We rent warehouse robots by the month, and our customers' staff are hard on them. We need a low-profile lifting mobile robot that drives under a goods rack, lifts it, turns it and carries it away.

1. Load: 1,000 kg including the rack, its centre within 50 mm of the rack's middle.
2. Racks: 1,200 mm square outside, 1,000 mm clear between the legs both ways, open on all sides, flat underside 275 mm above the floor. Raise the feet at least 30 mm, in 5 s or less.
3. Read the code label at the middle of the rack's underside and those on the floor.
4. Turn on the spot within 1.3 m. Turn the rack independently of the vehicle, a quarter turn in 4 s.
5. At least 1.4 m/s empty. Climb 4 % ramps laden, and cross their foot and crest without losing drive.
6. Run 8 hours on 48 V and recharge within 2 hours, by hand-held plug or at our docks. A dock has two sprung contacts, 54 mm apart between centres, 91.5 mm above the floor.
7. One person exchanges the battery without tools, lifting no more than 25 kg.
8. Mass up to 250 kg, for our van lifts.
9. Comply with ISO 3691-4, with stop buttons at both ends.
10. Covers survive kicks, and either end's cover can be changed within an hour. Two people can push a dead, empty unit away.
11. 300 units a year, at a factory cost of no more than €12,000.

The maker will be a normal builder of industrial vehicles. It has welding, sheet metal, tube bending, machining, printing and assembly in house. Outside suppliers do forging, extrusion, every sort of casting, plastics and rubber, gear cutting, heat treatment, coating and electronics.

---

**What the rack and the ramps fix**

The lifted load is 1,000 kg plus about 83 kg of lifting parts: 10.6 kN. On a 4 % ramp, with 2 % rolling resistance and 230 kg of robot, the drive needs 1,230 × 9.81 × 0.06 = 724 N. Ramps are seldom true, so I size for 5 %: 845 N.

The height is spent as follows, from the floor: underside 20 mm, caster tops 102, lift frame 188 to 200, turntable bearing to 237.5, spacer 4, top plate 8. That ends at 249.5 mm, 25.5 mm under the rack.

**Three choices of layout**

| Question | Chosen | Rejected, and why |
|---|---|---|
| Keeping drive on ramps | Two drive wheels, four casters, chassis in two hinged halves | Rigid chassis: at the foot of a 4 % ramp the drive wheels hang 0.04 × 377 / 2 = 7.5 mm clear. Sprung drive wheels: 724 N at a friction of 0.4 needs 1.8 kN of spring force, and the empty robot weighs only 2.3 kN |
| Lifting | One crank rocking two lever shafts | Four screws: they must stay in step, and ball screws would need a brake to hold the load |
| Turning the rack | Large geared slewing ring | Central pivot: it stands where the camera must look up |

**A chassis that folds**

The hinge lies 65 mm behind the axle. With the rear casters trailing forward, a 5 % crest folds it by 0.05 × 357 / 292, or 3.5°. It swings freely to 3.6°, then a horn on each fork meets a polyurethane buffer. I estimate up to 1,700 N m on the buffers in a hard stop, still to be tested.

With a centred load the drive wheels carry about 4 kN of the 10.6 kN. At a friction of 0.4 that gives 1.6 kN of grip, and it grows with the load.

The worst casters are the rear pair, with the load 50 mm back: 8.6 kN × 152 / 292 = 4.5 kN, or about 490 kg with the rear half's own weight. Each caster is rated 550 kg, so one can stand alone.

The halves are sand-cast aluminium. Their 8 mm floor weighs about 15 kg; in steel it would be 43 kg, and the extra 28 kg would take more than the 20 kg in hand. At 300 a year a die-casting tool this size would not pay back. Beams 35 mm deep lead from wheels, hinge and lift to the casters. The castings need 2° of draft and milled pads.

**A lift that rests at dead centre**

The crank's throw is 30 mm, so half a turn gives 60 mm of lift. At both ends the rod lies in line with the throw, so the load puts no torque on the brake and the lift cannot overrun. All arms are 75 mm long, so the rod carries about the full 10.6 kN. On a 20 × 20 mm bush that is 26.5 MPa.

The rod's 10.6 kN exceeds the gearbox's 8 kN radial rating, so the crank's outer end has its own bearing.

The front levers carry and guide the frame by rigid legs. The rear ones carry it through links, which leave the chassis free to fold. Levers are keyed and shrunk on, so no welding distorts the shafts. These run in spherical bearings, which allow them to bend.

**Force and speed at each axis**

| Axis | Needs | Has |
|---|---|---|
| Each drive wheel | 845 N × 0.08 m / 2 = 34 N m | 750 W servo, 16:1: 36 N m rated; 1.57 m/s |
| Lift crank | 10.6 kN × 0.03 m = 318 N m, about 350 with friction | 750 W servo, 400:1: 500 N m, limited by the gearbox; 45°/s |
| Turntable | 240 kg m² × 0.8 rad/s² = 190 N m | 400 W servo, 70:1 and 178/33 teeth: 408 N m; 48°/s |

Three identical 750 W servos keep cost and spares down. All motors have brakes.

**An open centre for the cameras**

The ring's bore is 336 mm and the plate has a 120 mm hole with a clear window under it. One camera looks up, one down. Nothing electrical turns with the plate, so there is no slip ring. At the gearbox's peak, 690 N m at the table, the tooth force is 690 / 0.2225 = 3.1 kN. The ring is bought complete; the pinion is hobbed and hardened.

**Covers that get kicked**

At this volume, vacuum-formed ABS needs only cheap tools. It asks for leaning walls (2.5°), rounded edges and no undercuts, so the button recesses and wheel-arch trims are separate bonded pieces. A cast lip backs the foot of each shell. The lower part of each arch flare stays on the chassis, so a shell lifts off past the wheel.

**Pieces, materials and processes**

| Pieces | Material | Process |
|---|---|---|
| Chassis halves | Aluminium A356 | Sand cast, milled |
| Shells | ABS | Vacuum formed, routed |
| Bezels, arch trims, battery door | ABS | Moulded |
| Arch feet, bumper caps, pinion guard | PA12 | Powder printed |
| Lenses | Translucent resin | Printed |
| Drive brackets, hinge forks, lift mount | 6061-T6 | Milled from plate |
| Wheels | 6061-T6, polyurethane | Turned, overmoulded |
| Lever shafts | C45 | Turned, ground |
| Levers | S355 | Flame cut, milled, broached |
| Crank | 42CrMo4 | Milled, ground |
| Pivot pins | 42CrMo4 | Turned, hardened, ground |
| Rods and links | C45 | Laser cut, bored |
| Lift frame, top plate, bearing blocks | S355 | Laser cut, machined |
| Lift housing, sensor bridges | DC01 | Laser cut, bent |
| Trays, battery rack | Galvanised steel | Laser cut, bent |

Motors, gearboxes, slewing ring, casters, bearings, battery, drives, scanners and controls are bought.

**Power, stopping and cables**

The 48 V, 40 Ah pack holds 1,920 Wh. Nine tenths of that at an estimated mean of 211 W lasts 8.2 hours. Charging at 27 A takes 40 / 27 = 1.5 hours. The pack weighs 18.5 kg and slides out on the left after a magnetic door and one thumb screw.

Scanners, bumpers and stop buttons feed a two-channel safety controller, which drops the main contactor and lets the brakes close.

The controller sets the scanners' fields by speed, for a laden stop down a 5 % ramp. There braking falls from 0.82 to 0.33 m/s². I allow 0.4 s before the brakes act, in which the ramp can add 0.4 × 0.49 = 0.2 m/s. From full speed the robot would then run 0.7 + 1.77² / (2 × 0.33) = 5.4 m, beyond the rear scanner's 5 m. Laden it therefore keeps to 1.2 m/s, and runs 0.5 + 1.4² / (2 × 0.33) = 3.5 m. The field is 3.9 m up to 1.4 m/s, and 4.7 m at full speed, which it reaches only empty, when it stops sooner. On the level the laden robot needs only 0.5 + 1.2² / (2 × 0.82) = 1.4 m, but with so short a field it could run into someone on the ramp. Near ramps the empty robot keeps to 1.4 m/s: over that speed's field of 3.9 m a 4 % slope rises 0.16 m, and stays under the scanners' beams at about 0.2 m.

A flat pack would leave the wheels' brakes shut until a charger is plugged in, so the brake relay has a small battery of its own. Relay and brakes draw at most 1 A at 24 V, and its 6 Wh hold them open for 6 / 24 = 0.25 h, or 15 minutes.

Cables between the halves cross near the hinge. Three free loops follow the lift frame; each goes round a corner that it cuts as the lift rises.

**Building and servicing it**

1. Join the drives and hinge forks to the front casting, then add the rear casting from below.
2. Fit the casters and lift gearmotor.
3. Lower in the lever shafts, complete with levers and bearing blocks. Pin the rods.
4. Fit the lift frame, electrics, housing and slewing ring.
5. Fit wheels, shells, battery and top plate.

For service, the plate's screws face up. Four M12 threads in it take hoisting eyes.

**Check against the brief**

| Need | Verdict |
|---|---|
| 1,000 kg, 50 mm off centre | Met by the casters and lift drive at their ratings; stress and fatigue in the castings, levers and shafts are still to be worked out, then load-tested |
| Fits the rack | Met: 950 × 881 × 249.5 mm, for 1,000 mm between the legs and 275 mm of height |
| Feet raised 30 mm in 5 s | 60 − 25.5 = 34.5 mm by geometry, in 4 s plus starting and stopping; sag under the full load to be tested |
| Reads both labels | To be tested |
| Turns within 1.3 m | Met: 1,145 mm over the bumpers |
| Quarter turn in 4 s | Met: about 3 s |
| 1.4 m/s; 4 % ramps | Met: 1.57 m/s; 36 N m against 29 needed; at foot and crest the hinge folds 0.04 × 357 / 292, or 2.8°, of its free 3.6° |
| 8 hours | To be tested; 8.2 estimated with a new pack, a thin margin: a mean over 216 W, or 3 % of capacity lost with age, misses the need, so a larger pack must be worked out |
| 2-hour charge; dock | Met: 1.5 hours; contacts at the given places |
| Battery exchange | Met: 18.5 kg of the 25 allowed, no tools |
| 250 kg | Estimated 230 kg from the pieces, to be weighed |
| ISO 3691-4 | To be tested; laden stopping from 1.2 m/s is estimated at 1.4 m on the level and 3.5 m down a 5 % ramp, with the way run before the brakes act, inside a 3.9 m field. The stop down the ramp and the 0.4 s allowed for the brakes must be measured before release. Stop buttons are at the front left and rear right. Open: the rear scanner looks out above its 203 mm deck, over the standard's lying test body of 200 mm. It and that deck must sit lower, with both beams between the slope's 160 mm and 200 mm |
| Kicks; cover changed in an hour | To be tested. Weak spot: on a dead robot the top plate must come off to reach the shell screws, and that change must be timed too |
| Pushing a dead unit | To be tested: with a flat battery the brake relay's own holds the brakes open for 15 minutes, by the sum above; the pushing force is not yet known |
| €12,000 | Not costed; all pieces must be priced before release. Served by sand casting, formed shells, shared servos and having no slip ring |

The casters are small, hard and unsprung, so rough floors will be felt in the load. That is the price of the low height, and it stays open: we must ask what floors your customers have.

design.py (build123d, millimetres) builds the pieces and their assembly, and ends with product, the parts list, where each made piece names the folder of its shop programs. Its other words: bodies: what moves as one, the first standing still; joins: how the copies of a body hold; joints: a tree, each at 0 in the pose drawn; stops: copies that meet at the end of a range; loops: pins that close a linkage; couples: gears, screws, belts and cables; rolls: how it runs on the floor; cables: drawn only; order: each copy with the way it comes from, and how far; show: about six seconds of the product at work; along: threaded on before the wire is fixed; carries: the load of its use; yearly: how many are made in a year; spec: the ratings, loads, sizes and flows of such a product; drives: what moves each axis; tools: tool points with their payload. Part 1 of 4:

FILE: design.py
"""Low-profile lifting mobile robot for 1,000 kg: hinged chassis, two drive wheels, crank lift and turntable.

X forward, Y left, Z up, from the floor midway between the drive wheels. "end" is 1 at the front and -1 at
the rear; "side" is 1 on the left and -1 on the right.
"""

from functools import cache
from math import acos, asin, atan2, cos, degrees, dist, hypot, pi, radians, sin, sqrt, tan

from build123d import *


ENDS = SIDES = (1, -1)
CLEARANCE = {3: 3.4, 4: 4.5, 5: 5.5, 6: 6.6, 8: 9, 10: 11}  # ISO 273
PITCH = {3: 0.5, 4: 0.7, 5: 0.8, 6: 1, 8: 1.25, 10: 1.5, 12: 1.75}
TAP_DRILL = {3: 2.5, 4: 3.3, 5: 4.2, 6: 5, 8: 6.8, 10: 8.5, 12: 10.2}
SINK = {4: 9.0, 5: 11.2, 6: 13.5, 8: 18.0}  # countersinks for ISO 10642
LEAD = 0.4  # lead-in of bores and shaft ends, and the break of cut edges
DOWEL, DOWEL_L, DOWEL_DEPTH = 8, 20, 12
CRANK_DOWEL_SEAT = 6  # under the head, so that the dowel stops on its shoulder
DIAMONDS = {4: (4, 12, 7), 8: (CRANK_DOWEL_SEAT, 9, 9.5)}  # diamond locating pins by size: diameter and length of the shank, length of the head
DIAMOND, DIAMOND_PRESS, DIAMOND_PLAY = (0.7, 0.4), 0.02, 0.04  # half diagonals of a head's flanks, in diameters; a shank over its size, and a head under it

# Body
HALF_L, BOW_R, CORNER_R = 468, 1600, 110
HALF_W = 431
BELLY, WAIST = 20, 53  # underside; foot of the shells
LEAN = 2.5  # the skirt leans like the shells, as the draft of its pattern
SKIN = 3
EDGE_R = 5  # the least that formed sheet takes
FRONT_DECK, REAR_DECK, TAIL_DECK = 188, 224, 203
SLOPE_FROM, SLOPE_TO, SLOPE_R, TAIL_X = -130, 80, 100, -403
SEAM, MOULD_DRAFT, SIDE_TILT = 6, 0.7, 8  # half the gap between the shells; draft of moulded trim; slant of the side windows' edges
ARCH_R, ARCH_FLAT_R, ARCH_FOOT_R, ARCH_LIP = 86, 90, 105, 2
ARCH_PROUD, TRIM_HOLLOW = 8, ((88.3, 0), (88.7, 5.4), (90.3, 5.4), (95, 0))
DECK_HOLE, SPOT_FACE, LOW_HEAD = 6, 10, (9, 1.5)  # the shells' screws lie flush
FIT = 0.2  # gap round what is bonded into a shell
DOOR = (-397, -226, 109.5, 203)  # x0, x1, z0, z1 on the left; it ends short of the tail step's radius
DOOR_GAP, DOOR_R, DOOR_MAGNETS = 0.5, 6.5, ((-256, 172), (-336, 172))
MAGNET_PROUD = 1  # the magnets stand out of their bosses, so that the gate's vestige on one stays clear of the pack
RECESSES = {  # end, (y0, y1, z0, z1), depth
    "front left": (1, (125, 275, 129, 176), 19),
    "front right": (1, (-275, -125, 129, 176), 19),
    "rear left": (-1, (140, 318, 115, 183), 14),
    "rear right": (-1, (-318, -117, 127, 186), 20),
}
RECESS_R, RECESS_WALL, RECESS_FLOOR = 5, 2, 3
ROOT_R, CUP_R = 1.2, 3  # inside corners of bezels and door; outside corner of a bezel's cup
STOP_HOLE, BUTTON_HOLE, LAMP_HOLE = 22, 19, 8  # IEC 60947-5-1 panel holes
STOPS = (("front left", 165, 152), ("rear right", -268, 156.5))
BUTTONS = (("front right", -160, 153), ("rear right", -140, 168.5), ("rear right", -140, 144.5), ("rear right", -205, 168.5), ("rear left", 270, 149))
LAMPS = (("front left", 250, 139), ("front right", -200, 139))
SOCKETS = (("rear left", 180, 149),)
BARRELS = {"stop": 38, STOP_HOLE: 22, BUTTON_HOLE: 22, LAMP_HOLE: 18, "range": 20}  # lengths behind the panel
PANEL_PARTS = {STOP_HOLE: STOPS + SOCKETS, BUTTON_HOLE: BUTTONS, LAMP_HOLE: LAMPS}
CAMERA_WINDOW, CHARGE_WINDOW, DISPLAY_WINDOW = (-52, 52, 76, 95), (-56, 56, 78, 105), (-45, 45, 123, 171)  # widths
RANGE_D, RANGE_Y, RANGE_Z = 15, 346, 85.5
LIGHTS = {1: ((382, 78.5), (379, 166), 12.5), -1: ((-341, 85), (-409, 85), 14.5)}  # slots: ends and width
LIGHT_ANGLE, LIGHT_BACK, LIGHT_STAND = 33, {1: 97, -1: 88}, 3
LIGHT_BOARD, LIGHT_HOLES = (78, 12, 1.6), 68
BUMPER_Z, BUMPER_H, BUMPER_W, BUMPER_INSET = 24.5, 8, 15, 8
CAP_FROM, CAP_TO, GROOVE_TOP, GROOVE_CUTTER = 238, 274, 29.5, 32
NOTCH_X, NOTCH_Z, NOTCH_D, NOTCH_L = 271, 31, 10, 22  # way in for a bumper's lead, at the front right and the rear left
BRUSH_X, BRUSH_Y = 161, 165
SCANNER_X, SCANNER_TOP, SCANNER_HOLE = {1: 422, -1: -430}, {1: 225.5, -1: 221}, 51

# Lift housing: the left half of each outline, with the inside radius of each bend
HOUSING_T, HOUSING_TOP, HOUSING_GAP = 1.5, 229, 1.5
HOUSING = {1: ((7.5, 300), (167, 300, 1.5), (247, 220, 1.5), (293, 220, 20)),
           -1: ((-7.5, 300), (-100, 300, 1.5), (-114, 270, 1.5), (-195, 270, 1.5), (-225, 240, 1.5), (-253, 100, 1.5))}  # widths
TAB_Z = {1: FRONT_DECK - SKIN - HOUSING_T, -1: 199.5}
TAB_W, TAB_R, TAB_END = 30, 1.5, 9
POSTS = {1: ((125, 319), (125, -319), (328, 0)), -1: ((-150, 289), (-150, -289), (-221, 135), (-221, -135))}
POST_D, POST_STUD = 14, 14

# Chassis
FLOOR, RIB_TOP, RIB_W, PAD, DRAFT, RIM, STOCK, CAST_R = 28, 42, 12, 45, 2, 10, 2.5, 3
RIM_TOP, LIP_TOP, LIP_INSET = 52, 59, 5  # the lip backs the shell's foot against a kick
BEAM_TOP, BEAM_PAD, BEAM_W, BEAM_END = 55, 58, 16, 318  # cross beams lead from the wheels and the hinge to the main beams
MAIN_Y, MAIN_W, CROSS_X, OUTER_RIB_X = 252, 24, {1: (60, 164), -1: (76, 160)}, 306  # the main beams carry the lift's bearings to the casters
END_WALL = {1: (390, 14, 88), -1: (392, 8, BEAM_TOP)}  # between the casters: place, width, top
FEED_REACH, FEED_TOP, BOSS_L = 50, 40, 32  # a boss, which is a pad up to this length, is tied to a beam within reach, which feeds it as it freezes
INNER_EDGE = {1: -54, -1: -62}  # the front half runs on under the drive motors
WHEEL_BAY = (66, 380, 410)  # the floor keeps nearly as far from the tyre as the arch does
CAMERA_HOLE, SPEAKER_HOLE, SEAT_TAP, CAP_TAP, BEAM_TAP = 50, 36, 20, 8, 23

# Chassis hinge: a horn on each fork swings between two buffers on the drive bracket
HINGE, HINGE_SWING = (-65, 48), 3.6  # it swings freely at the foot and the crest of a 5% ramp
FORK_END, FORK_SLOT, FORK_R, FORK_SCREWS, FORK_DOWEL = -176, -88, 17, (-99, -165), -133
STOP_Z, STOP_HALF, LUG_X, HORN_ROOT, HORN_HOLE = 150, 23, -90, (-118, -149), 30
BUFFER_D, BUFFER_T, SLEEVE_D, SLEEVE_L, SLEEVE_FLANGE, STOP_TAP = 42, 14, 18, 62, 6, 25

# Drive wheels
WHEEL_D, WHEEL_PCD, WHEEL_CBORE, WHEEL_DOWEL, WHEEL_JACK_PCD = 160, 65, 12, 4, 70
WHEEL_W, WHEEL_FACE, HUB_D, HUB_BORE, HUB_WEB, HUB_PILOT, CBORE_DEPTH = 50, 435, 144, 128, 15, (80, 2), 6.5
AXLE_Z = WHEEL_D / 2
BRACKET_Y, BRACKET_T, BRACKET_HALF, BRACKET_TOP, BRACKET_BELLY = 358, 44, 77, 141, 31
HEEL, TOE_TOP, TOE_END, TOE_SCREWS, TOE_DOWELS, TOE_ROW = 61, 73, 174, (97, 146), (71, 163), 11
DRIVE_NOSE, DRIVE_BOLTS, DRIVE_BACK, DRIVE_RATIO = 84, 78, 36, 16

# Servo motors after IEC 60072: square, spigot, bolt circle, screw, shaft, shaft length, body length
BIG_MOTOR = (80, 70, 90, 6, 19, 35, 165)
SMALL_MOTOR = (60, 50, 70, 5, 14, 30, 135)
MOTOR_FLANGE, MOTOR_RPM, BIG_TORQUE, SMALL_TORQUE = 8, 3000, 2.39, 1.27

# Casters
CASTER_D, CASTER_X, CASTER_TRAIL = 75, 377, 20
CASTER_Y, CASTER_W, CASTER_TOP = 190, 64, 102
CASTER_PLATE, CASTER_BOLTS = (84, 100, 6), (60, 80)  # top plate after ISO 22883; a driver passes beside the wheel
CASTER_HOLE = 134  # a caster comes out downward through it
SEAT, SEAT_BOLTS = (84, 186, 8), (56, 166)  # plate over each caster

# Pivots: a plain pin in a milled fork, held by a keeper plate after DIN 15058
PIN_D, PIN_OUT, PIN_SLOT = 20, 7.5, (6, 4.4)  # the slot's floor from the pin's axis, and its width
KEEPER, KEEPER_SCREWS = (23, 36, 4), (15, 20)  # far edge from the pin's axis, length, thickness; place and pitch of the screws
EYE_R, LINK_T, EYE_T, CHEEK_T, GAP = 18, 20, 21, 10, 22  # rods are rolled plate, which may be 1.3 over; the other eyes are milled
GRIP, SLOT_R = GAP + 2 * CHEEK_T, 8.5
BUSH_OD, BUSH_PLAY = 23, 0.04  # ISO 3547 wrapped bushes
JOURNAL_D, BEARING_D, BEARING_L, BEARING_W, BEARING_BALL = 30, 47, 22, 18, 40.7  # spherical plain bearing GE 30 after ISO 12240-1
JOURNAL_SEAT, BEARING_SEAT = JOURNAL_D + 0.02, BEARING_D - 0.02  # m6 and N7
BEARING_Z, BEARING_STOP = (LINK_T - BEARING_W) / 2, 42  # its middle in a block, and the bore of the shoulder behind it

# Lift
STROKE, ARM, SHAFT_Z, SHAFT_X = 60, 75, 90, {1: 120, -1: -175}
LEVER_Y, TIE_Y, HUB_R, LEVER_SLOT = 205, 76, 31, 36
LEVER_BORE, COLLAR_D, SHRINK = {"lift": 40, "tie": 42, "drive": 44}, 50, 0.06  # each lever is shrunk on (H7/u6) against a step of its shaft
LEVER_KEY, KEY_DEPTHS = (12, 8, 40), (5, 3.3)  # DIN 6885 A
BLOCK_Y, BLOCK_R, BLOCK_FOOT, BLOCK_BOLTS, BLOCK_DOWEL = 250, 32, (120, 20), 92, 28
DRIVE_LEAN, ROD_L, ROD_W = 25, 125, 24
CRANK_R, CRANK_D, CRANK_T, CRANK_PCD, CRANK_PILOT, LOBE_R, LOBE_W = STROKE / 2, 108, 23, 80, (30, 6), 88, 24
CRANK_CHEEK, CRANK_BRIDGE, CRANK_NECK, CRANK_CBORE = 14, 21, (36, 10), (14, 9)  # the outer cheek runs in a bearing of its own
LIFT_NOSE, LIFT_PCD, LIFT_BODY, LIFT_BACK, LIFT_RATIO = 100, 120, 136, 130, 400
MOUNT_T, MOUNT_HALF, MOUNT_TOP, MOUNT_BOLTS, MOUNT_TOE, MOUNT_DOWELS, MOUNT_DRILLED, MOUNT_STANDOFF = 40, 88, 66, 204, (114, 68), 140, 14, 9
SENSOR_D, SENSOR_R, SENSOR_L, SENSOR_OUT = 12, 79, 58, 6.5
FRAME_Z, FRAME_T, FRAME_HOLE, LINK_PIN_Z = 188, 12, 320, 163
LEG_W, LEG_SCREWS, LEG_TAP = 56, 36, 21
HANGER, HANGER_SCREWS, HANGER_DOWEL, HANGER_SLOT = (-43, 55, 20), 66, 47, (25, 20)  # a frame fork: its ends and their height; half its slot's length, and its top
FRAME, FRAME_R = ((-205, 80), (-140, 236), (210, 236), (277, 169)), 20  # the left half
APRON_T, APRON_DROP, APRON_FROM, APRON_SCREWS, APRON_TAP = 3, 18, 180, (-120, 0, 120), 11

# Turntable
PLATE_L, PLATE_T, PLATE_R, PLATE_Z = 904, 8, 125, 241.5
PLATE_W, PLATE_HOLE, WINDOW, WINDOW_PCD = 800, 120, (152, 3), 136
HOIST = (300, 440)  # four M12 take eye bolts, which hoist both halves through the lift
HOME, HOME_TONGUE, FLAG, FLAG_GAP = (-140, 0), 30, (20, 12), 2  # a block under the plate passes over the home sensor
MODULE, RING_TEETH, PINION_TEETH, BACKLASH = 2.5, 178, 33, 0.2
PINION_ANGLE, PINION_TOP, SPACER_T, LUG = 32, 233.5, 4, (4, 5)
RING_BORE, RING_RACE, INNER_PCD, OUTER_PCD, RING_BOLTS = 336, 388, 360, 414, 12
INNER_TOP, OUTER_BOTTOM, BALL_D, BALL_Z = 232, 208, 12, 220
PINION_FOOT, PINION_FACE, PINION_HUB, PINION_BORE, PINION_RECESS, KEY = 202, 22.5, 40, 20, (30, 7.5), (6, 12.8)  # DIN 6885 keyway
CAP_D, CAP_T = 28, 3  # holds the pinion on its shaft
GUARD_R, GUARD_WALL, GUARD_TOP, GUARD_ARC, GUARD_EARS = 51.5, 3, 230, 136, (60, 107, 12, 4)
TURN_BOX, TURN_PILOT, TURN_BOLTS, TURN_DROP, TURN_BACK, TURN_RATIO = 80, 60, 64, 33, 100, 70

# Sheet brackets and electrics
SHEET_T, SHEET_R = 2, 2
BRIDGE_L, BRIDGE_IN, BRIDGE_TOP, BRIDGE_FOOT, BRIDGE_BOLTS = 44, 110, 155, 82, 144
BRIDGE_UNIT, BRIDGE_SPACERS, BRIDGE_SIDE = (30, 36), 80, (24, 88)
BRIDGE_X = (SCANNER_X[1], SCANNER_X[-1], 0)
NOSE_X, CONTACT, CONTACT_Y, CONTACT_Z = 461, (40, 20, 5), 27, 91.5  # face of what stands behind an end window
CONTACT_PITCH, CONTACT_SLEEVE, CONTACT_HEAD, CONTACT_FLOAT = 16, 8, (11, 2), 0.2  # the sleeves are longer than the block, so that the screws clamp only metal
LUG_T, LUG_BARREL = 1.5, (9.5, 12)  # how far the barrel lies under the screws, and its length
TRAY, TRAY_LIP, TRAY_BOLTS = (150, 146), 14, (126, 122)
TRAYS = {"power": (254, 341), "control": (-254, -341)}
EAR, EAR_T = 12, 2
UNITS = {  # width, length, height of the cases
    "servo drive": (36, 112, 80), "contactor": (44, 44, 62), "fuse": (26, 40, 30), "computer": (44, 112, 100), "safety controller": (34, 112, 90),
    "radio": (28, 90, 60), "converter": (56, 110, 32), "inertial unit": (30, 32, 16), "speaker": (50, 50, 28),
    "precharge unit": (34, 50, 30), "brake resistor": (40, 100, 22), "brake relay": (36, 76, 40), "shell socket": (40, 52, 14),
}
ON_TRAY = {"power": (("servo drive", -40, 0), ("servo drive", 2, 0), ("contactor", 46, -30), ("fuse", 46, 37)),
           "control": (("computer", 36, 0), ("safety controller", -8, 0), ("radio", -44, 0))}
ON_CHASSIS = (("shell socket", (360, -330)), ("inertial unit", (210, 108)), ("brake resistor", (262, 148)), ("precharge unit", (360, 330)), ("brake relay", (196, -358)),
              ("shell socket", (-360, -330)), ("converter", (-280, 0)), ("speaker", (-360, 330)))
SHELL_PLUG, SHELL_PLUG_X, SHELL_PLUG_IN = (22, 46, 22), 7, 6
BOARD, BOARD_AT, BOARD_HOLES, STANDOFF_L = (86, 130, 2), (-225, 337), (76, 104), 10
BOARD_ROW = 28  # the sockets stand along the board's front edge, clear of the battery's rack; no two take the same plug
BOARD_PLUGS = {"supply": -58, "bus": -44, "rear shell": -24, "front shell": 3, "speaker": 23, "lift sensors": 38, "home sensor": 56}
HEADER_H, LIGHT_PLUG = 7, (0, -2.5)
BATTERY, BATTERY_X, BATTERY_END = (158, 600, 84), -313, 378
BATTERY_PLUG, PLUG_Z, PLUG_LEAD = (50, 22, 14), 24, 3  # plug and socket are both tapered by the lead
RACK_IN, RACK_FROM, RACK_TO, RACK_LIP, RACK_CUT = 160, -256, 402, 14, (330, -305)
HOLD_DOWN, HOLD_LIP, HOLD_PLAY = (268, 324), 14, 1  # two ears of the rack reach over the pack, so that it cannot tip as it is drawn out
RACK_SCREWS, LATCH, PLUG_Y, PLUG_EARS = (-262, -364), (-292, 390), -238, 92
CLINCH_HOLE = {4: 5.4, 5: 6.4}

# Sizes that follow
LEVER_SWING = degrees(asin(STROKE / 2 / ARM))
CORNER_Y = HALF_W - CORNER_R
CORNER_X = HALF_L - BOW_R + sqrt((BOW_R - CORNER_R) ** 2 - CORNER_Y ** 2)
ARCH_OPENING = 2 * (ARCH_R + ARCH_LIP + FIT)
CRANK_FACE = -GAP / 2
MOUNT_Y = CRANK_FACE - CRANK_T - MOUNT_STANDOFF - MOUNT_T / 2
FRAME_TOP, RING_TOP = FRAME_Z + FRAME_T, PLATE_Z - SPACER_T
RING_D = MODULE * (RING_TEETH + 2)
RACK_Z = CASTER_TOP + SEAT[2]
BUFFER_X = {1: LUG_X - BUFFER_T, -1: LUG_X - SLEEVE_L + BUFFER_T}  # the faces that the horn meets
CRANK_GRIP = GAP + 2 * CRANK_CHEEK
CRANK_OUT = CRANK_T + GAP + CRANK_CHEEK
CRANK_BLOCK_Y = GAP / 2 + CRANK_CHEEK + CRANK_NECK[1] + BEARING_L / 2 + BEARING_Z


def polar(r, angle, centre=(0, 0)):
    return centre[0] + r * cos(radians(angle)), centre[1] + r * sin(radians(angle))


def circle_of(count, d, start=0):
    return [polar(d / 2, start + 360 * k / count) for k in range(count)]


def corners_of(length, width, centre=(0, 0)):
    return [(centre[0] + i * length / 2, centre[1] + j * width / 2) for i, j in ((1, 1), (-1, 1), (-1, -1), (1, -1))]


# The lift's pivots as (x, z), with the lift down
LIFT_ANGLE, TIE_ANGLE, DRIVE_ANGLE = -LEVER_SWING, 90 - LEVER_SWING, 90 - LEVER_SWING - DRIVE_LEAN
SHAFT = {end: (SHAFT_X[end], SHAFT_Z) for end in ENDS}
LIFT_PIN = {end: polar(ARM, LIFT_ANGLE, SHAFT[end]) for end in ENDS}
TIE_PIN = {end: polar(ARM, TIE_ANGLE, SHAFT[end]) for end in ENDS}
DRIVE_PIN = polar(ARM, DRIVE_ANGLE, SHAFT[1])
CRANK_PIN = polar(ROD_L, -DRIVE_LEAN, DRIVE_PIN)
CRANK = polar(-CRANK_R, -DRIVE_LEAN, CRANK_PIN)
LINK_PIN = (LIFT_PIN[-1][0], LINK_PIN_Z)
TIE_L, LINK_L = SHAFT_X[1] - SHAFT_X[-1], LINK_PIN_Z - LIFT_PIN[-1][1]
PINION = polar(MODULE * (RING_TEETH + PINION_TEETH) / 2, PINION_ANGLE)
CASTERS = [(end * CASTER_X, side * CASTER_Y) for end in ENDS for side in SIDES]
RACK_POSTS = [(RACK_SCREWS[0], side * CASTER_Y) for side in SIDES] + [LATCH]
RACK_HOLES = [(x, side * CASTER_Y) for x in RACK_SCREWS for side in SIDES]
FRAME_DOWELS = circle_of(2, INNER_PCD, 180 / RING_BOLTS)
WHEEL_SCREWS, WHEEL_DOWELS, WHEEL_JACKS = circle_of(6, WHEEL_PCD), circle_of(2, WHEEL_PCD, 90), circle_of(2, WHEEL_JACK_PCD, 30)
CRANK_BOLTS, CRANK_DOWEL = circle_of(6, CRANK_PCD, 30), (-CRANK_PCD / 2, 0)
LIFT_BOLTS, LIFT_SENSORS = circle_of(8, LIFT_PCD, 22.5), circle_of(2, 2 * SENSOR_R)
TOE_HOLES = [(x, side * TOE_ROW) for x in TOE_SCREWS for side in SIDES]
FORK_HOLES = [(x, side * TOE_ROW) for x in FORK_SCREWS for side in SIDES]
MOUNT_HOLES = corners_of(MOUNT_BOLTS, MOUNT_T / 2)
WINDOW_SCREWS, GUARD_SCREWS = circle_of(3, WINDOW_PCD), [polar(GUARD_EARS[0], PINION_ANGLE + side * GUARD_EARS[1]) for side in SIDES]
MOUNT_PINS = [(end * MOUNT_DOWELS / 2, 0) for end in ENDS]
BLOCK_HOLES = [(end * BLOCK_BOLTS / 2, 0) for end in ENDS]
HANGER_HOLES = {1: [(end * LEG_SCREWS / 2, 0) for end in ENDS], -1: [(end * HANGER_SCREWS / 2, 0) for end in ENDS]}
HANGER_SCREWS_AT = [(LIFT_PIN[end][0] + x, side * LEVER_Y) for end in ENDS for side in SIDES for x, _ in HANGER_HOLES[end]]
HANGER_DOWELS_AT = [(LIFT_PIN[end][0] + HANGER_DOWEL * (end < 0), side * LEVER_Y) for end in ENDS for side in SIDES]
LEVER_ANGLE = {"lift": LIFT_ANGLE, "tie": TIE_ANGLE, "drive": DRIVE_ANGLE}
HINGE_KEEPER = 135


# ---------------------------------------------------------------- sketches and features

def corner_arcs(points, closed=True):
    """For each corner (x, y, radius): where its arc starts, its middle and where it ends."""
    spots, arcs = [Vector(*p[:2]) for p in points], []
    for k, point in enumerate(points):
        here = spots[k]
        if len(point) < 3 or not point[2] or (not closed and k in (0, len(points) - 1)):
            arcs.append((here,))
            continue
        back, on = (spots[k - 1] - here).normalized(), (spots[(k + 1) % len(spots)] - here).normalized()
        half = acos(back.dot(on)) / 2
        leg, depth = point[2] / tan(half), point[2] / sin(half) - point[2]
        arcs.append((here + back * leg, here + (back + on).normalized() * depth, here + on * leg))
    return arcs


def outline(*points):
    """A sketch through corners (x, y) or (x, y, radius)."""
    arcs, edges = corner_arcs(points), []
    for arc, following in zip(arcs, arcs[1:] + arcs[:1]):
        if len(arc) == 3:
            edges.append(Edge.make_three_point_arc(*arc))
        if (arc[-1] - following[0]).length > 1e-6:
            edges.append(Edge.make_line(arc[-1], following[0]))
    face = Face(Wire(edges))
    return face if face.normal_at().Z > 0 else -face


def oblong(x0, x1, y0, y1, r=0):
    return outline((x0, y0, r), (x1, y0, r), (x1, y1, r), (x0, y1, r))


def panel(length, width, r=0, at=(0, 0)):
    return oblong(at[0] - length / 2, at[0] + length / 2, at[1] - width / 2, at[1] + width / 2, r)


def disc(d, at=(0, 0)):
    return Face(Wire.make_circle(d / 2, Plane((*at, 0))))


def slot(a, b, width):
    with BuildSketch() as sketch:
        SlotCenterPoint(((a[0] + b[0]) / 2, (a[1] + b[1]) / 2), b, width)
    return sketch.face()


def grown(window, by):
    return window[0] - by, window[1] + by, window[2] - by, window[3] + by


def beside(points, by):
    """The corners of an open line, moved square to it by so much to its left."""
    spots = [Vector(*p[:2]) for p in points]
    lefts = [Vector(a.Y - b.Y, b.X - a.X).normalized() for a, b in zip(spots, spots[1:])]
    moved = [spot + (a + b) * (by / (1 + a.dot(b))) for spot, a, b in zip(spots, lefts[:1] + lefts, lefts + lefts[-1:])]
    return [(p.X, p.Y) for p in moved]


def turns(points):
    """The angle by which an open line turns to the left at each corner."""
    ways = [atan2(b[1] - a[1], b[0] - a[0]) for a, b in zip(points, points[1:])]
    return [0, *((degrees(b - a) + 180) % 360 - 180 for a, b in zip(ways, ways[1:])), 0]


def bent_section(points, t):
    """The section of bent sheet that lies to the left of a line; the radii at its corners are inside radii."""
    near, far = [], []
    for point, other, turn in zip(points, beside(points, t), turns(points)):
        near.append((*point[:2], turn and point[2] + t * (turn > 0)))
        far.append((*other, turn and point[2] + t * (turn < 0)))
    return outline(*near, *far[::-1])


def pad(sketch, start, stop, plane=Plane.XY, mode=Mode.ADD):
    """Extrudes one sketch or several from start to stop along the plane's normal."""
    faces = [plane.offset(start) * face for face in (sketch if isinstance(sketch, list) else [sketch])]
    extrude(faces, amount=abs(stop - start), dir=plane.z_dir * (1 if stop > start else -1), mode=mode)


def pocket(sketch, start, stop, plane=Plane.XY):
    pad(sketch, start, stop, plane, Mode.SUBTRACT)


def holes(points, d, start, stop, plane=Plane.XY):
    pocket([disc(d, point) for point in points], start, stop, plane)


def turned(*points, at=(0, 0), plane=Plane.XY, mode=Mode.ADD):
    """Revolves a profile of (radius, height) about the plane's normal."""
    place = plane.location * Pos(*at)
    revolve(place * Plane.XZ.location * outline(*points), Axis(place.position, plane.z_dir), mode=mode)


def seats(points, d, far, mouth, both=False, mode=Mode.SUBTRACT):
    """Through bores with a lead-in at the mouth, or at both ends."""
    r, lead = d / 2, LEAD if mouth > far else -LEAD
    start = [(r + LEAD, far), (r, far + lead)] if both else [(r, far)]
    for point in points:
        turned((0, far), *start, (r, mouth - lead), (r + LEAD, mouth), (0, mouth), at=point, mode=mode)


def countersunk(points, size, top, plane=Plane.XY):
    r, mouth = CLEARANCE[size] / 2, SINK[size] / 2
    for point in points:
        turned((0, 0), (r, 0), (r, top - mouth + r), (mouth, top), (0, top), at=point, plane=plane, mode=Mode.SUBTRACT)


def dowel_holes(points, face, sense, plane=Plane.XY, d=DOWEL + 0.02, mode=Mode.SUBTRACT):
    """Blind reamed holes that end in the drill's point."""
    for point in points:
        turned((0, face), (d / 2, face), (d / 2, face + sense * DOWEL_DEPTH), (0, face + sense * (DOWEL_DEPTH + 0.18 * d)), at=point, plane=plane, mode=mode)


def tapped(points, size, face, depth, plane=Plane.XY, mode=Mode.SUBTRACT):
    """Blind threads from a face, downward if the depth is negative, with the tap drill three pitches deeper."""
    pad([disc(size, point) for point in points], face, face + depth, plane, mode)
    pad([disc(TAP_DRILL[size], point) for point in points], face, face + depth + 3 * PITCH[size] * depth / abs(depth), plane, mode)


def drafted(sketch, start, stop, taper):
    """A solid that narrows by the taper from start to stop."""
    face = Pos(0, 0, start) * sketch
    return Solid.extrude_taper(face if stop > start else -face, (0, 0, stop - start), taper)


def gear_outline(teeth):
    """Involute teeth of 20 degrees, with a tooth on +X; each flank is one arc."""
    pitch_r = MODULE * teeth / 2
    base_r = pitch_r * cos(radians(20))
    involute = lambda r: tan(acos(base_r / r)) - acos(base_r / r)
    half = lambda r: degrees((pi * MODULE - BACKLASH) / 4 / pitch_r + involute(pitch_r) - involute(max(r, base_r)))
    radii, edges = (pitch_r - 1.25 * MODULE, pitch_r, pitch_r + MODULE), []
    for k in range(teeth):
        middle = 360 * k / teeth
        up, down = [polar(r, middle - half(r)) for r in radii], [polar(r, middle + half(r)) for r in radii[::-1]]
        edges += [Edge.make_three_point_arc(*up), Edge.make_line(up[-1], down[0]), Edge.make_three_point_arc(*down),
                  Edge.make_line(down[-1], polar(radii[0], middle + 360 / teeth - half(radii[0])))]
    return Face(Wire(edges))


def across(point, y=0, angle=0):
    """The place of a flat piece that stands along the robot: its Z points to the right, its X is turned up by the angle."""
    return Pos(point[0], y, point[1]) * Rot(90, 0, 0) * Rot(0, 0, angle)


def outward(point, y, side):
    """A place whose Z points to that side, with its Y up."""
    return Plane((point[0], y, point[1]), x_dir=(-side, 0, 0), z_dir=(0, side, 0)).location


def half_turn(end):
    return Rot(0, 0, 90 - 90 * end)


# ---------------------------------------------------------------- the body's skin

def plan_edges(inset, start):
    """The front of the body's plan at the waist, from x = start on the right round to the left."""
    bow_centre, meet = (HALF_L - BOW_R, 0), degrees(asin(CORNER_Y / (BOW_R - CORNER_R)))
    corner = lambda side, angle: polar(CORNER_R - inset, side * angle, (CORNER_X, side * CORNER_Y))
    return [Edge.make_line((start, inset - HALF_W), corner(-1, 90)),
            Edge.make_three_point_arc(corner(-1, 90), corner(-1, 50), corner(-1, meet)),
            Edge.make_three_point_arc(corner(-1, meet), polar(BOW_R - inset, 0, bow_centre), corner(1, meet)),
            Edge.make_three_point_arc(corner(1, meet), corner(1, 50), corner(1, 90)),
            Edge.make_line(corner(1, 90), (start, HALF_W - inset))]


def plan(end, inset=0.0, start=-80):
    return half_turn(end) * Face(Wire([*plan_edges(inset, start), Edge.make_line((start, HALF_W - inset), (start, inset - HALF_W))]))


def lean_at(z):
    return (z - WAIST) * tan(radians(LEAN))


@cache
def wall(end, inset=0.0, foot=WAIST):
    """All that lies inside the leaning wall of one half."""
    return drafted(plan(end, inset + lean_at(foot)), foot, HOUSING_TOP + 10, LEAN)


def deck_section(inset):
    """The decks seen from the side, from the tail to the nose."""
    step = (REAR_DECK - TAIL_DECK) * tan(radians(4))
    line = [(-500, TAIL_DECK), (TAIL_X, TAIL_DECK), (TAIL_X + step, REAR_DECK), (SLOPE_FROM, REAR_DECK), (SLOPE_TO, FRONT_DECK), (500, FRONT_DECK)]
    radii = (0, 2 + inset, EDGE_R + 1.5 - inset, SLOPE_R - inset, SLOPE_R + inset, 0)
    return outline(*((*point, r) for point, r in zip(beside(line, -inset), radii)), (500, 0), (-500, 0))


@cache
def hood(end, inset=0.0, foot=WAIST, edge_r=EDGE_R):
    """One half of the body above the waist as a solid; inset by the skin, it is the room inside."""
    with BuildPart() as part:
        add(wall(end, inset, foot))
        pad(deck_section(inset), -500, 500, Plane.XZ, Mode.INTERSECT)
        top = [face for face in part.faces() if face.center().Z > TAIL_DECK - 30]
        rim = [edge for face in top for edge in face.edges() if sum(edge in other.edges() for other in top) == 1]
        fillet([edge for edge in rim if end * edge.center().X > -60], edge_r - inset)
    return part.solid()


def housing_line(end):
    """The outside of one half of the lift housing in plan, running with the sheet on its left."""
    left = [(*p[:2], p[2] if len(p) > 2 else 0) for p in HOUSING[end]]
    line = left + [(x, -y, r) for x, y, r in left[::-1]]
    return line[::-end]


def deck_opening(end):
    line = housing_line(end)
    spots = beside(line, -HOUSING_GAP)
    radii = [turn and (max(p[2] + HOUSING_T + HOUSING_GAP, 4) if turn > 0 else 1) for p, turn in zip(line, turns(line))]
    return outline(*((-end * 20, y) if not r else (x, y, r) for (x, y), r in zip(spots, radii)))


def deck_screws(end):
    return [p for p in POSTS[end] if end > 0 or abs(p[1]) > LEVER_Y] + [(SCANNER_X[end], side * BRIDGE_SPACERS / 2) for side in SIDES]


def spot_level(x):
    """Where the head of a shell's screw bears."""
    return (FRONT_DECK if x > 0 else REAR_DECK if x > TAIL_X else TAIL_DECK) - LOW_HEAD[1]


def end_windows(end):
    """Openings in an end wall, as (y, z)."""
    windows = [oblong(*window, RECESS_R) for at, window, _ in RECESSES.values() if at == end]
    if end > 0:
        return windows + [oblong(*CAMERA_WINDOW, RECESS_R)] + [disc(RANGE_D + FIT, (side * RANGE_Y, RANGE_Z)) for side in SIDES]
    return windows + [oblong(*CHARGE_WINDOW, RECESS_R), oblong(*DISPLAY_WINDOW, RECESS_R)]


def side_plane(side):
    """Side windows are routed a little from above; the origin lies on the wall, at the wheel's axis."""
    return Plane(Pos(0, side * (HALF_W - lean_at(AXLE_Z)), AXLE_Z) * Rot(side * SIDE_TILT, 0, 0) * Plane.XZ.location)


def on_side(x, z, inset=SKIN / 2):
    """A point in the right side wall, in that wall's plane."""
    y = CORNER_Y + sqrt((CORNER_R - lean_at(z) - inset) ** 2 - max(abs(x) - CORNER_X, 0) ** 2)
    return tuple(side_plane(-1).to_local_coords(Vector(x, -y, z)))


def light_slot(end, gap=0.0):
    a, b, width = LIGHTS[end]
    line = [on_side(*point)[:2] for point in (a, ((a[0] + b[0]) / 2, a[1]), b)]
    if end > 0:
        return slot(line[0], line[2], width - 2 * gap)
    with BuildSketch() as sketch:  # level as it runs round the corner
        SlotArc(Edge.make_three_point_arc(*line), width - 2 * gap)
    return sketch.face()


def door_opening():
    x0, x1, z0, z1 = DOOR
    row = ((x1, DOOR_R), (-CORNER_X - 15, 200), (-CORNER_X - 48, 200), (x0, DOOR_R))
    return outline(*((*on_side(x, z)[:2], r) for z, way in ((z1, 1), (z0, -1)) for x, r in row[::way]))


def side_windows(end, side):
    return [disc(ARCH_OPENING), light_slot(end)] + [door_opening()] * (end < 0 < side)


def make_shell(end):
    with BuildPart() as part:
        add(hood(end, 0, WAIST + FIT))
        add(hood(end, SKIN, WAIST - 5), mode=Mode.SUBTRACT)
        pocket(panel(1000, 600), end * SEAM, -end * 150, Plane.YZ)
        pocket(deck_opening(end), FRONT_DECK - 10, HOUSING_TOP)
        holes([(SCANNER_X[end], 0)], SCANNER_HOLE, FRONT_DECK - 10, HOUSING_TOP)
        holes(deck_screws(end), DECK_HOLE, FRONT_DECK - 10, HOUSING_TOP)
        for point in deck_screws(end):
            holes([point], SPOT_FACE, spot_level(point[0]), HOUSING_TOP)
        pocket(end_windows(end), end * 412, end * 480, Plane.YZ)
        for side in SIDES:
            pocket(side_windows(end, side), side * 70, -side * 20, side_plane(side))
    return part.part


def make_front_shell():
    return make_shell(1)


def make_rear_shell():
    return make_shell(-1)


def arch_flare(hand, low, high):
    """Half the flare of a wheel arch between two heights, about the wheel's axis. The wall's outside is z = 0."""
    kept, lip = oblong(*sorted((hand * SEAM, hand * 150)), low - AXLE_Z, high - AXLE_Z), ARCH_R + ARCH_LIP
    with BuildPart() as part:
        add(drafted(kept, 0, ARCH_PROUD + 1, MOULD_DRAFT))
        pad(kept, -SKIN, 0)
        with BuildSketch(Plane.XZ):
            with BuildLine():
                Polyline((ARCH_FLAT_R, ARCH_PROUD), (ARCH_R + FIT, ARCH_PROUD), (ARCH_R, 0), (ARCH_R, -SKIN), (lip, -SKIN), (lip, 0), (ARCH_FOOT_R, 0), (ARCH_FOOT_R, 1))
                RadiusArc((ARCH_FOOT_R, 1), (ARCH_FLAT_R, ARCH_PROUD), 19)
            make_face()
        revolve(axis=Axis.Z, mode=Mode.INTERSECT)
    return part.part


def make_arch_trim(hand):
    """Apart from the shell because it would undercut the forming tool."""
    with BuildPart() as part:
        add(arch_flare(hand, WAIST + FIT, HOUSING_TOP))
        turned(*TRIM_HOLLOW, mode=Mode.SUBTRACT)
    return part.part


def make_arch_trim_a():
    return make_arch_trim(-1)


def make_arch_trim_b():
    return make_arch_trim(1)


def make_arch_foot_a():
    """The flare's foot stays on the chassis, so that a shell lifts off past the wheel."""
    return arch_flare(-1, BELLY, RIM_TOP)


def make_arch_foot_b():
    return arch_flare(1, BELLY, RIM_TOP)


def skin_x(y, z):
    """How far forward the bowed end wall lies."""
    return HALF_L - BOW_R + sqrt((BOW_R - lean_at(z)) ** 2 - y ** 2)


def recess_floor(name):
    end, (y0, y1, z0, z1), depth = RECESSES[name]
    y, z = (y0 + y1) / 2, (z0 + z1) / 2
    normal = Vector(end * (skin_x(y, z) - HALF_L + BOW_R), y).normalized()
    return Plane(Vector(end * skin_x(y, z), y, z) - normal * depth, x_dir=Vector(0, 0, 1).cross(normal), z_dir=normal)


def in_recess(name, y, z):
    """The place of a button on the floor of a recess."""
    floor = recess_floor(name)
    return floor.location * Pos((y - floor.origin.Y) / floor.x_dir.Y, z - floor.origin.Z)


def recess_cup(name, inset, below, radius):
    """A drafted plug through a recess's window, down to so much below its floor, where its edge is rounded."""
    end, window, _ = RECESSES[name]
    with BuildPart() as part:
        add(Plane.YZ.location * drafted(oblong(*grown(window, -inset), RECESS_R - inset), end * HALF_L, end * 400, MOULD_DRAFT))
        split(bisect_by=recess_floor(name).offset(-below))
        fillet(part.faces().sort_by(Axis.X)[::end][0].edges(), radius)
    return part.part


def recess_room(name):
    return recess_cup(name, RECESS_WALL, 0, ROOT_R)


def panel_holes(name):
    """Place and diameter of the holes in a recess's floor."""
    return [(in_recess(*spot), d + 0.5) for d, spots in PANEL_PARTS.items() for spot in spots if spot[0] == name]


def bezel_moulding(name):
    end, window, _ = RECESSES[name]
    with BuildPart() as part:
        for by, outer, inner in ((6, SKIN, SKIN + RECESS_WALL), (-FIT, 0, SKIN)):  # flange and collar
            with BuildPart():
                pad(oblong(*grown(window, by), RECESS_R + by), end * 380, end * 480, Plane.YZ)
                add(wall(end, outer), mode=Mode.INTERSECT)
                add(wall(end, inner), mode=Mode.SUBTRACT)
        with BuildPart():
            add(recess_cup(name, FIT, RECESS_FLOOR, CUP_R))
            add(wall(end, SKIN), mode=Mode.INTERSECT)
        back = part.faces().filter_by(lambda face: face.inner_wires()).sort_by(Axis.X)[::end][0]
        fillet(back.inner_wires()[0].edges(), ROOT_R)
        add(recess_room(name), mode=Mode.SUBTRACT)
    return part.part


def make_bezel(name):
    """A recess for buttons, bonded into the shell from inside because it would undercut the forming tool."""
    with BuildPart() as part:
        add(bezel_moulding(name))
        for place, d in panel_holes(name):
            holes([(0, 0)], d, -RECESS_FLOOR, 0, Plane(place))
    return part.part


def make_front_left_bezel():
    return make_bezel("front left")


def make_front_right_bezel():
    return make_bezel("front right")


def make_rear_left_bezel():
    return make_bezel("rear left")


def make_rear_right_bezel():
    return make_bezel("rear right")


def light_plane(end, side):
    """The back of a lens: Z points out of the corner, X runs along the light."""
    normal = Vector(end * sin(radians(LIGHT_ANGLE)), side * cos(radians(LIGHT_ANGLE)))
    centre = Vector(end * CORNER_X, side * CORNER_Y, (LIGHTS[end][0][1] + LIGHTS[end][1][1]) / 2)
    return Plane(centre + normal * LIGHT_BACK[end], x_dir=(0, 0, 1) if end > 0 else Vector(0, 0, 1).cross(normal), z_dir=normal)


def make_lens(end, side):
    back, screws = light_plane(end, side), [(k * LIGHT_HOLES / 2, 0) for k in ENDS]
    with BuildPart() as body:
        pad(panel(108, LIGHTS[end][2] + 10, 4), 0, 30, back)
        add(wall(end, SKIN), mode=Mode.INTERSECT)
    with BuildPart() as part:
        pad(light_slot(end, FIT), side * 70, -side * 20, side_plane(side))
        add(wall(end), mode=Mode.INTERSECT)
        add(wall(end, SKIN), mode=Mode.SUBTRACT)
        add(body.part)
        pad([disc(6, point) for point in screws], -LIGHT_STAND, 0, back)
        holes(screws, 2.3, -LIGHT_STAND, 5.5, back)
    return part.part


def make_front_left_lens():
    return make_lens(1, 1)


def make_front_right_lens():
    return make_lens(1, -1)


def make_rear_left_lens():
    return make_lens(-1, 1)


def make_rear_right_lens():
    return make_lens(-1, -1)


def make_battery_door():
    """Two magnets hold it on the pack's steel case; a push on its lower edge rocks it off."""
    with BuildPart() as part:
        add(Plane.XZ.location * drafted(oblong(*grown(DOOR, -DOOR_GAP), DOOR_R - DOOR_GAP), -385, -435, MOULD_DRAFT))
        add(hood(-1), mode=Mode.INTERSECT)
        add(hood(-1, SKIN), mode=Mode.SUBTRACT)
        with BuildPart():
            for point in DOOR_MAGNETS:  # hollow bosses
                turned((6.05, MAGNET_PROUD), (7.8, MAGNET_PROUD), (8.3, 50), (5.1, 50), (5.6, 3), (6.05, 3), plane=Plane(outward(point, BATTERY_END, 1)))
            add(wall(-1, SKIN), mode=Mode.INTERSECT)
        fillet(part.edges(Select.LAST).filter_by(lambda edge: edge.is_closed and edge.center().Y > CORNER_Y + CORNER_R - 20), ROOT_R)
    return part.part


def housing_tabs(end):
    """For each post: the wall that its tab is bent from, the foot of the tab on that wall's outside, and the way to the post."""
    line, tabs = [Vector(*p[:2]) for p in housing_line(end)], []
    for post in POSTS[end]:
        feet = [(k, a + (b - a) * min(max((Vector(*post) - a).dot(b - a) / (b - a).length ** 2, 0), 1)) for k, (a, b) in enumerate(zip(line, line[1:]))]
        k, foot = min(feet, key=lambda f: (f[1] - Vector(*post)).length)
        tabs.append((k, foot, Vector(*post) - foot))
    return tabs


def make_housing(end):
    line, foot_z = housing_line(end), TAB_Z[end] + HOUSING_T + TAB_R
    with BuildPart() as part:
        pad(bent_section(line, HOUSING_T), foot_z, HOUSING_TOP)
        for k, foot, way in housing_tabs(end):
            inward = (Vector(*line[k + 1][:2]) - Vector(*line[k][:2])).cross(way).Z > 0
            back = 0 if inward else -HOUSING_T
            section = bent_section([(back, foot_z + 1), (back, TAB_Z[end], TAB_R), (way.length + TAB_END, TAB_Z[end])], HOUSING_T)
            pad(section, -TAB_W / 2, TAB_W / 2, Plane(foot, x_dir=way, z_dir=way.cross(Vector(0, 0, 1))))
        holes(POSTS[end], CLEARANCE[5], TAB_Z[end], foot_z)
    return part.part


def make_front_housing():
    return make_housing(1)


def make_rear_housing():
    return make_housing(-1)


def bumper_section(height, r):
    """Distance out from the chassis groove, and height."""
    low, high = BUMPER_Z - height / 2, BUMPER_Z + height / 2
    return outline((0, low), (BUMPER_W, low, r), (BUMPER_W, high, r), (0, high))


def make_bumper():
    with BuildPart() as part:
        start = Plane((CAP_TO, BUMPER_INSET - HALF_W, 0), x_dir=(0, -1, 0), z_dir=(-1, 0, 0))
        sweep(start * bumper_section(BUMPER_H, BUMPER_H / 2 - 0.5), Wire(plan_edges(BUMPER_INSET, CAP_TO)))
    return part.part


def make_bumper_cap():
    half = (CAP_TO - CAP_FROM) / 2 - FIT
    with BuildPart() as part:
        pad(bumper_section(BUMPER_H + 1, 3), -half, half, Plane.YZ)
        holes([(0, BUMPER_Z)], CLEARANCE[3], 1, -BUMPER_W, Plane.XZ)
        holes([(0, BUMPER_Z)], 6, 4 - BUMPER_W, -BUMPER_W, Plane.XZ)
    return part.part


# ---------------------------------------------------------------- chassis

def ears_of(kind, centre=(0, 0)):
    return [(centre[0], centre[1] + side * (UNITS[kind][1] + EAR) / 2) for side in SIDES]


def chassis_ears(end):
    return [point for kind, at in ON_CHASSIS if at[0] * end > 0 for point in ears_of(kind, at)]


def tray_bolts(end):
    return [point for at in TRAYS.values() if at[0] * end > 0 for point in corners_of(*TRAY_BOLTS, at)]


def bridge_bolts(end):
    return [(x, side * BRIDGE_BOLTS / 2) for x in BRIDGE_X if (x >= 0) == (end > 0) for side in SIDES]


def block_places(end):
    return [(SHAFT_X[end], side * BLOCK_Y) for side in SIDES] + [(CRANK[0], CRANK_BLOCK_Y)] * (end > 0)


def chassis_pads(end):
    """Machined pads: centre, length, width and height."""
    pads = [(point, BLOCK_FOOT[0] + 4, LINK_T + 4, BEAM_PAD) for point in block_places(end)]
    pads += [((end * CASTER_X, side * CASTER_Y + k * SEAT_BOLTS[1] / 2), SEAT[0], 18, CASTER_TOP) for side in SIDES for k in SIDES]
    pads += [(point, BOSS_L, 20, PAD) for point in bridge_bolts(end)] + [(point, 20, 20, BEAM_PAD) for point in POSTS[end]]
    pads += [(point, 16, 16, PAD) for point in tray_bolts(end)] + [(point, 24, 16, PAD) for point in chassis_ears(end)]
    if end > 0:
        pads += [(((HEEL + TOE_END) / 2, side * BRACKET_Y), TOE_END - HEEL, BRACKET_T, PAD) for side in SIDES]
        return pads + [((CRANK[0] + k * (MOUNT_TOE[0] - 28), MOUNT_Y), 56, MOUNT_T + 4, PAD) for k in ENDS]
    pads += [((FORK_DOWEL, side * BRACKET_Y), 2 * (FORK_DOWEL - FORK_END + 1), GRIP + 2, PAD) for side in SIDES]
    return pads + [(point, 20, 20, PAD) for point in RACK_POSTS] + [(point, 16, 16, PAD) for point in corners_of(*BOARD_HOLES, BOARD_AT)]


def chassis_ribs(end):
    """Beams and ribs as x0, x1, y0, y1 of their middle lines, with width and height."""
    (first, second), (wall_x, *wall), tower = CROSS_X[end], END_WALL[end], CASTER_Y - SEAT_BOLTS[1] / 2
    ribs = [((first, first, -BEAM_END, BEAM_END), BEAM_W, BEAM_TOP), ((wall_x, wall_x, -tower + 4, tower - 4), *wall)]
    paired = [((first, CASTER_X + 20, MAIN_Y, MAIN_Y), MAIN_W, BEAM_TOP), ((second, second, MAIN_Y, BEAM_END), BEAM_W, BEAM_TOP),
              ((second, second, BEAM_END, BRACKET_Y), BEAM_W + 4, RIB_TOP), ((second, OUTER_RIB_X, BRACKET_Y, BRACKET_Y), BEAM_W + 4, RIB_TOP),
              ((OUTER_RIB_X, OUTER_RIB_X, MAIN_Y, HALF_W - 7), RIB_W, RIB_TOP)]
    if end > 0:
        paired += [((HEEL + 8, HEEL + 8, BEAM_END - 8, BRACKET_Y - 12), BEAM_W + 2, RIB_TOP)]
        ribs += [((first, wall_x - 2, CRANK_BLOCK_Y, CRANK_BLOCK_Y), BEAM_W, BEAM_TOP), ((second, second, -MAIN_Y, MAIN_Y), RIB_W, RIB_TOP),
                 ((OUTER_RIB_X, OUTER_RIB_X, CRANK_BLOCK_Y, MAIN_Y), RIB_W, RIB_TOP)]
        ribs += [((*span, MOUNT_Y, MOUNT_Y), BEAM_W + 4, RIB_TOP) for span in ((first + 4, second), (CASTER_X - 10, wall_x - 4))]  # the lift's gearbox hangs between them
    else:
        paired += [((first + 8, -FORK_SCREWS[0] + 6, BEAM_END - 6, BEAM_END - 6), MAIN_W, RIB_TOP), ((-FORK_SCREWS[0] + 6, -FORK_SCREWS[0] + 6, BEAM_END, BRACKET_Y), BEAM_W + 4, RIB_TOP),
                   ((first, CASTER_X - 30, tower, tower), RIB_W - 4, RIB_TOP)]
        ribs += [((RACK_SCREWS[0] * end - 10, RACK_SCREWS[0] * end - 10, -MAIN_Y, MAIN_Y), RIB_W - 4, RIB_TOP)]
    ribs += [((x0, x1, *sorted((side * y0, side * y1))), *section) for (x0, x1, y0, y1), *section in paired for side in SIDES]
    return [((*sorted((end * x0, end * x1)), y0, y1), width, top) for (x0, x1, y0, y1), width, top in ribs]


def nearest_on(line, point):
    return min(max(point[0], line[0]), line[1]), min(max(point[1], line[2]), line[3])

def lone_bosses(end):
    """Centre and width of the bosses that no full rib touches."""
    ribs = [(line, width) for line, width, _ in chassis_ribs(end) if width >= RIB_W]
    return [(at, width) for at, length, width, _ in chassis_pads(end) if length <= BOSS_L and all(dist(at, nearest_on(line, at)) > (width + other) / 2 for line, other in ribs)]


def feed_ribs(end):
    """By a boss's centre, the rib that leads straight to the nearest beam or caster tower, as in chassis_ribs."""
    beams = [line for line, width, _ in chassis_ribs(end) if width > RIB_W]
    beams += [(x - length / 2, x + length / 2, y, y) for (x, y), length, _, top in chassis_pads(end) if top == CASTER_TOP]
    ribs = {}
    for (x, y), width in lone_bosses(end):
        u, v = min((foot for line in beams if (foot := nearest_on(line, (x, y)))[0] == x or foot[1] == y), key=lambda foot: dist(foot, (x, y)))
        if dist((u, v), (x, y)) <= FEED_REACH:
            ribs[x, y] = ((*sorted((x, u)), *sorted((y, v))), width - 4, FEED_TOP)
    return ribs


def chassis_threads(end):
    """Threads through the low pads and the floor, by size."""
    threads = {5: bridge_bolts(end) + tray_bolts(end) + [(end * BRUSH_X, end * BRUSH_Y)], 4: chassis_ears(end)}
    if end > 0:
        return threads | {10: [(x, side * BRACKET_Y + y) for side in SIDES for x, y in TOE_HOLES] + [(CRANK[0] + x, MOUNT_Y + y) for x, y in MOUNT_HOLES]}
    return threads | {10: [(x, side * BRACKET_Y + y) for side in SIDES for x, y in FORK_HOLES], 8: RACK_POSTS}


def blind_threads(end):
    """Points, size, height of the face and depth."""
    return [([(x + k, y) for x, y in block_places(end) for k, _ in BLOCK_HOLES], 10, BEAM_PAD, BEAM_TAP), (POSTS[end], 8, BEAM_PAD, POST_STUD + 3),
            (seat_screws(end), 8, CASTER_TOP, SEAT_TAP)] + [(corners_of(*BOARD_HOLES, BOARD_AT), 3, PAD, CAP_TAP)] * (end < 0)


def chassis_dowels(end):
    """As x, y and the height of the pad. The crank's block has none: it centres itself on the crank before it is screwed down."""
    dowels = [(SHAFT_X[end] + side * BLOCK_DOWEL, side * BLOCK_Y, BEAM_PAD) for side in SIDES]
    if end > 0:
        return dowels + [(x, side * BRACKET_Y, PAD) for side in SIDES for x in TOE_DOWELS] + [(CRANK[0] + x, MOUNT_Y, PAD) for x, _ in MOUNT_PINS]
    return dowels + [(FORK_DOWEL, side * BRACKET_Y, PAD) for side in SIDES]


def seat_screws(end):
    return [point for at in CASTERS if at[0] * end > 0 for point in corners_of(*SEAT_BOLTS, at)]


def feed_outline(line, half):
    """It ends inside its boss and its beam."""
    x0, x1, y0, y1 = line
    return oblong(x0 - half, x1 + half, y0, y1) if x0 == x1 else oblong(x0, x1, y0 - half, y1 + half)


def rooted(solids):
    """Ribs or pads with a fillet round their feet, which runs out in the floor."""
    level = FLOOR - 0.2
    with BuildPart() as part:
        pad(panel(1200, 1200), BELLY, level)
        add(solids)
        fillet([edge for face in part.faces().filter_by(Plane.XY).filter_by_position(Axis.Z, level - 0.01, level + 0.01) for edge in face.edges() if edge.length < 1000], CAST_R)
        split(bisect_by=Plane.XY.offset(FLOOR - 0.1))
    return part.solids()


def chassis_casting(end, stock=STOCK):
    """One half as cast, flat on its underside, with so much stock on its pads."""
    slope = tan(radians(DRAFT))
    edge, (bay_x, bay_in, bay_out) = INNER_EDGE[end] - end * STOCK, WHEEL_BAY
    foot = lambda top: (top - FLOOR + 1) * slope
    with BuildPart() as inside:
        pads = [drafted(panel(length + 2 * foot(top), width + 2 * foot(top), 6 + foot(top), at), FLOOR - 1, top + stock, DRAFT) for at, length, width, top in chassis_pads(end)]
        ribs = [drafted(oblong(*grown(rib, width / 2 + foot(top))), FLOOR - 1, top, DRAFT) for rib, width, top in chassis_ribs(end)]
        feeds = [drafted(feed_outline(line, width / 2 + foot(top)), FLOOR - 1, top, DRAFT) for line, width, top in feed_ribs(end).values()]
        add([solid for lot in (ribs, *([one] for one in pads + feeds)) for solid in rooted(lot)])
        pad(plan(end, BUMPER_INSET + 1.5), BELLY, CASTER_TOP + 10, mode=Mode.INTERSECT)
    with BuildPart() as hollow:
        add(drafted(plan(end, RIM, start=-160), LIP_TOP, FLOOR, 12))
        fillet(hollow.edges().group_by(Axis.Z)[0], CAST_R)
    with BuildPart() as tray:
        add(drafted(plan(end, lean_at(BELLY), start=-120), BELLY, RIM_TOP, LEAN))
        add(drafted(plan(end, LIP_INSET, start=-100), RIM_TOP, LIP_TOP, 8))
        fillet(tray.faces().filter_by(Plane.XY).filter_by_position(Axis.Z, RIM_TOP - 0.1, RIM_TOP + 0.1)[0].inner_wires()[0].edges(), 2)
        add(hollow.part, mode=Mode.SUBTRACT)
        pocket(oblong(*sorted((edge, -end * 200)), -500, 500), BELLY, LIP_TOP)
    with BuildPart() as arches:
        add([drafted(oblong(-100, 100, *sorted((side * bay_in, side * 500))), LIP_TOP + 1, BELLY - 1, DRAFT) for side in SIDES])
        pad(disc(ARCH_OPENING, (0, AXLE_Z)), -500, 500, Plane.XZ, Mode.INTERSECT)
    with BuildPart() as part:
        add([tray.solid(), *inside.solids()])
        add(arches.part, mode=Mode.SUBTRACT)
        add([drafted(oblong(-bay_x - 2, bay_x + 2, *sorted((side * bay_in, side * bay_out))), LIP_TOP + 1, BELLY - 1, DRAFT) for side in SIDES], mode=Mode.SUBTRACT)
        windows = [(at, CASTER_HOLE - 2 * STOCK - 1) for at in CASTERS] + [((0, 0), CAMERA_HOLE), (dict(ON_CHASSIS)["speaker"], SPEAKER_HOLE)]
        add([drafted(disc(d + 2 * (LIP_TOP + 1 - BELLY) * slope, at), LIP_TOP + 1, BELLY - 1, DRAFT) for at, d in windows if (at[0] >= 0) == (end > 0)], mode=Mode.SUBTRACT)
    return part.part


def make_chassis(end):
    with BuildPart() as groove:
        run_outs = [disc(GROOVE_CUTTER, (end * CAP_FROM, side * (HALF_W - BUMPER_INSET + GROOVE_CUTTER / 2))) for side in SIDES]
        pad([oblong(*sorted((end * CAP_FROM, end * 500)), -500, 500), *run_outs], BELLY, GROOVE_TOP)
        pocket(plan(end, BUMPER_INSET), BELLY, GROOVE_TOP)
    with BuildPart() as drilled:
        for size, points in chassis_threads(end).items():
            seats(points, size, BEAM_PAD, BELLY, mode=Mode.ADD)
        seats([point[:2] for point in chassis_dowels(end)], DOWEL, BEAM_PAD, BELLY, mode=Mode.ADD)
        for points, size, face, depth in blind_threads(end):
            tapped(points, size, face, -depth, mode=Mode.ADD)
        for side in SIDES:
            tapped([(end * (CAP_FROM + CAP_TO) / 2, BUMPER_Z)], 3, -side * (HALF_W - BUMPER_INSET), side * CAP_TAP, Plane.XZ, Mode.ADD)
        mouth, shoulder = end * 450, end * (HALF_W - NOTCH_L)
        turned((0, mouth), (NOTCH_D / 2, mouth), (NOTCH_D / 2, shoulder), (0, shoulder - end * 0.3 * NOTCH_D), at=(end * NOTCH_X, NOTCH_Z), plane=Plane.XZ)
    with BuildPart() as part:
        add(chassis_casting(end, 0))
        pocket(oblong(*sorted((INNER_EDGE[end], -end * 200)), -500, 500), BELLY, WAIST)
        holes([at for at in CASTERS if at[0] * end > 0], CASTER_HOLE, BELLY, LIP_TOP + 1)
        add([groove.part, drilled.part], mode=Mode.SUBTRACT)
    return part.part


def make_front_chassis():
    return make_chassis(1)


def make_rear_chassis():
    return make_chassis(-1)


# ---------------------------------------------------------------- drive wheels, hinge and casters

DOWNWARD = Plane((0, 0, 0), x_dir=(1, 0, 0), z_dir=(0, 1, 0))  # for holes through the foot of a standing piece
EYE = (HINGE[0], HINGE[1] - AXLE_Z)


def keeper_holes(angle, pin=(0, 0)):
    """The threads for a keeper that lies that way from its pin."""
    return [polar(side * KEEPER_SCREWS[1] / 2, angle + 90, polar(KEEPER_SCREWS[0], angle, pin)) for side in SIDES]


def pin_seat(angle, pin=(0, 0)):
    """Reams a fork for its pin, and taps both cheeks, so that the keeper goes on either side."""
    seats([pin], PIN_D, -GRIP / 2, GRIP / 2, both=True)
    holes(keeper_holes(angle, pin), 6, -GRIP / 2, GRIP / 2)
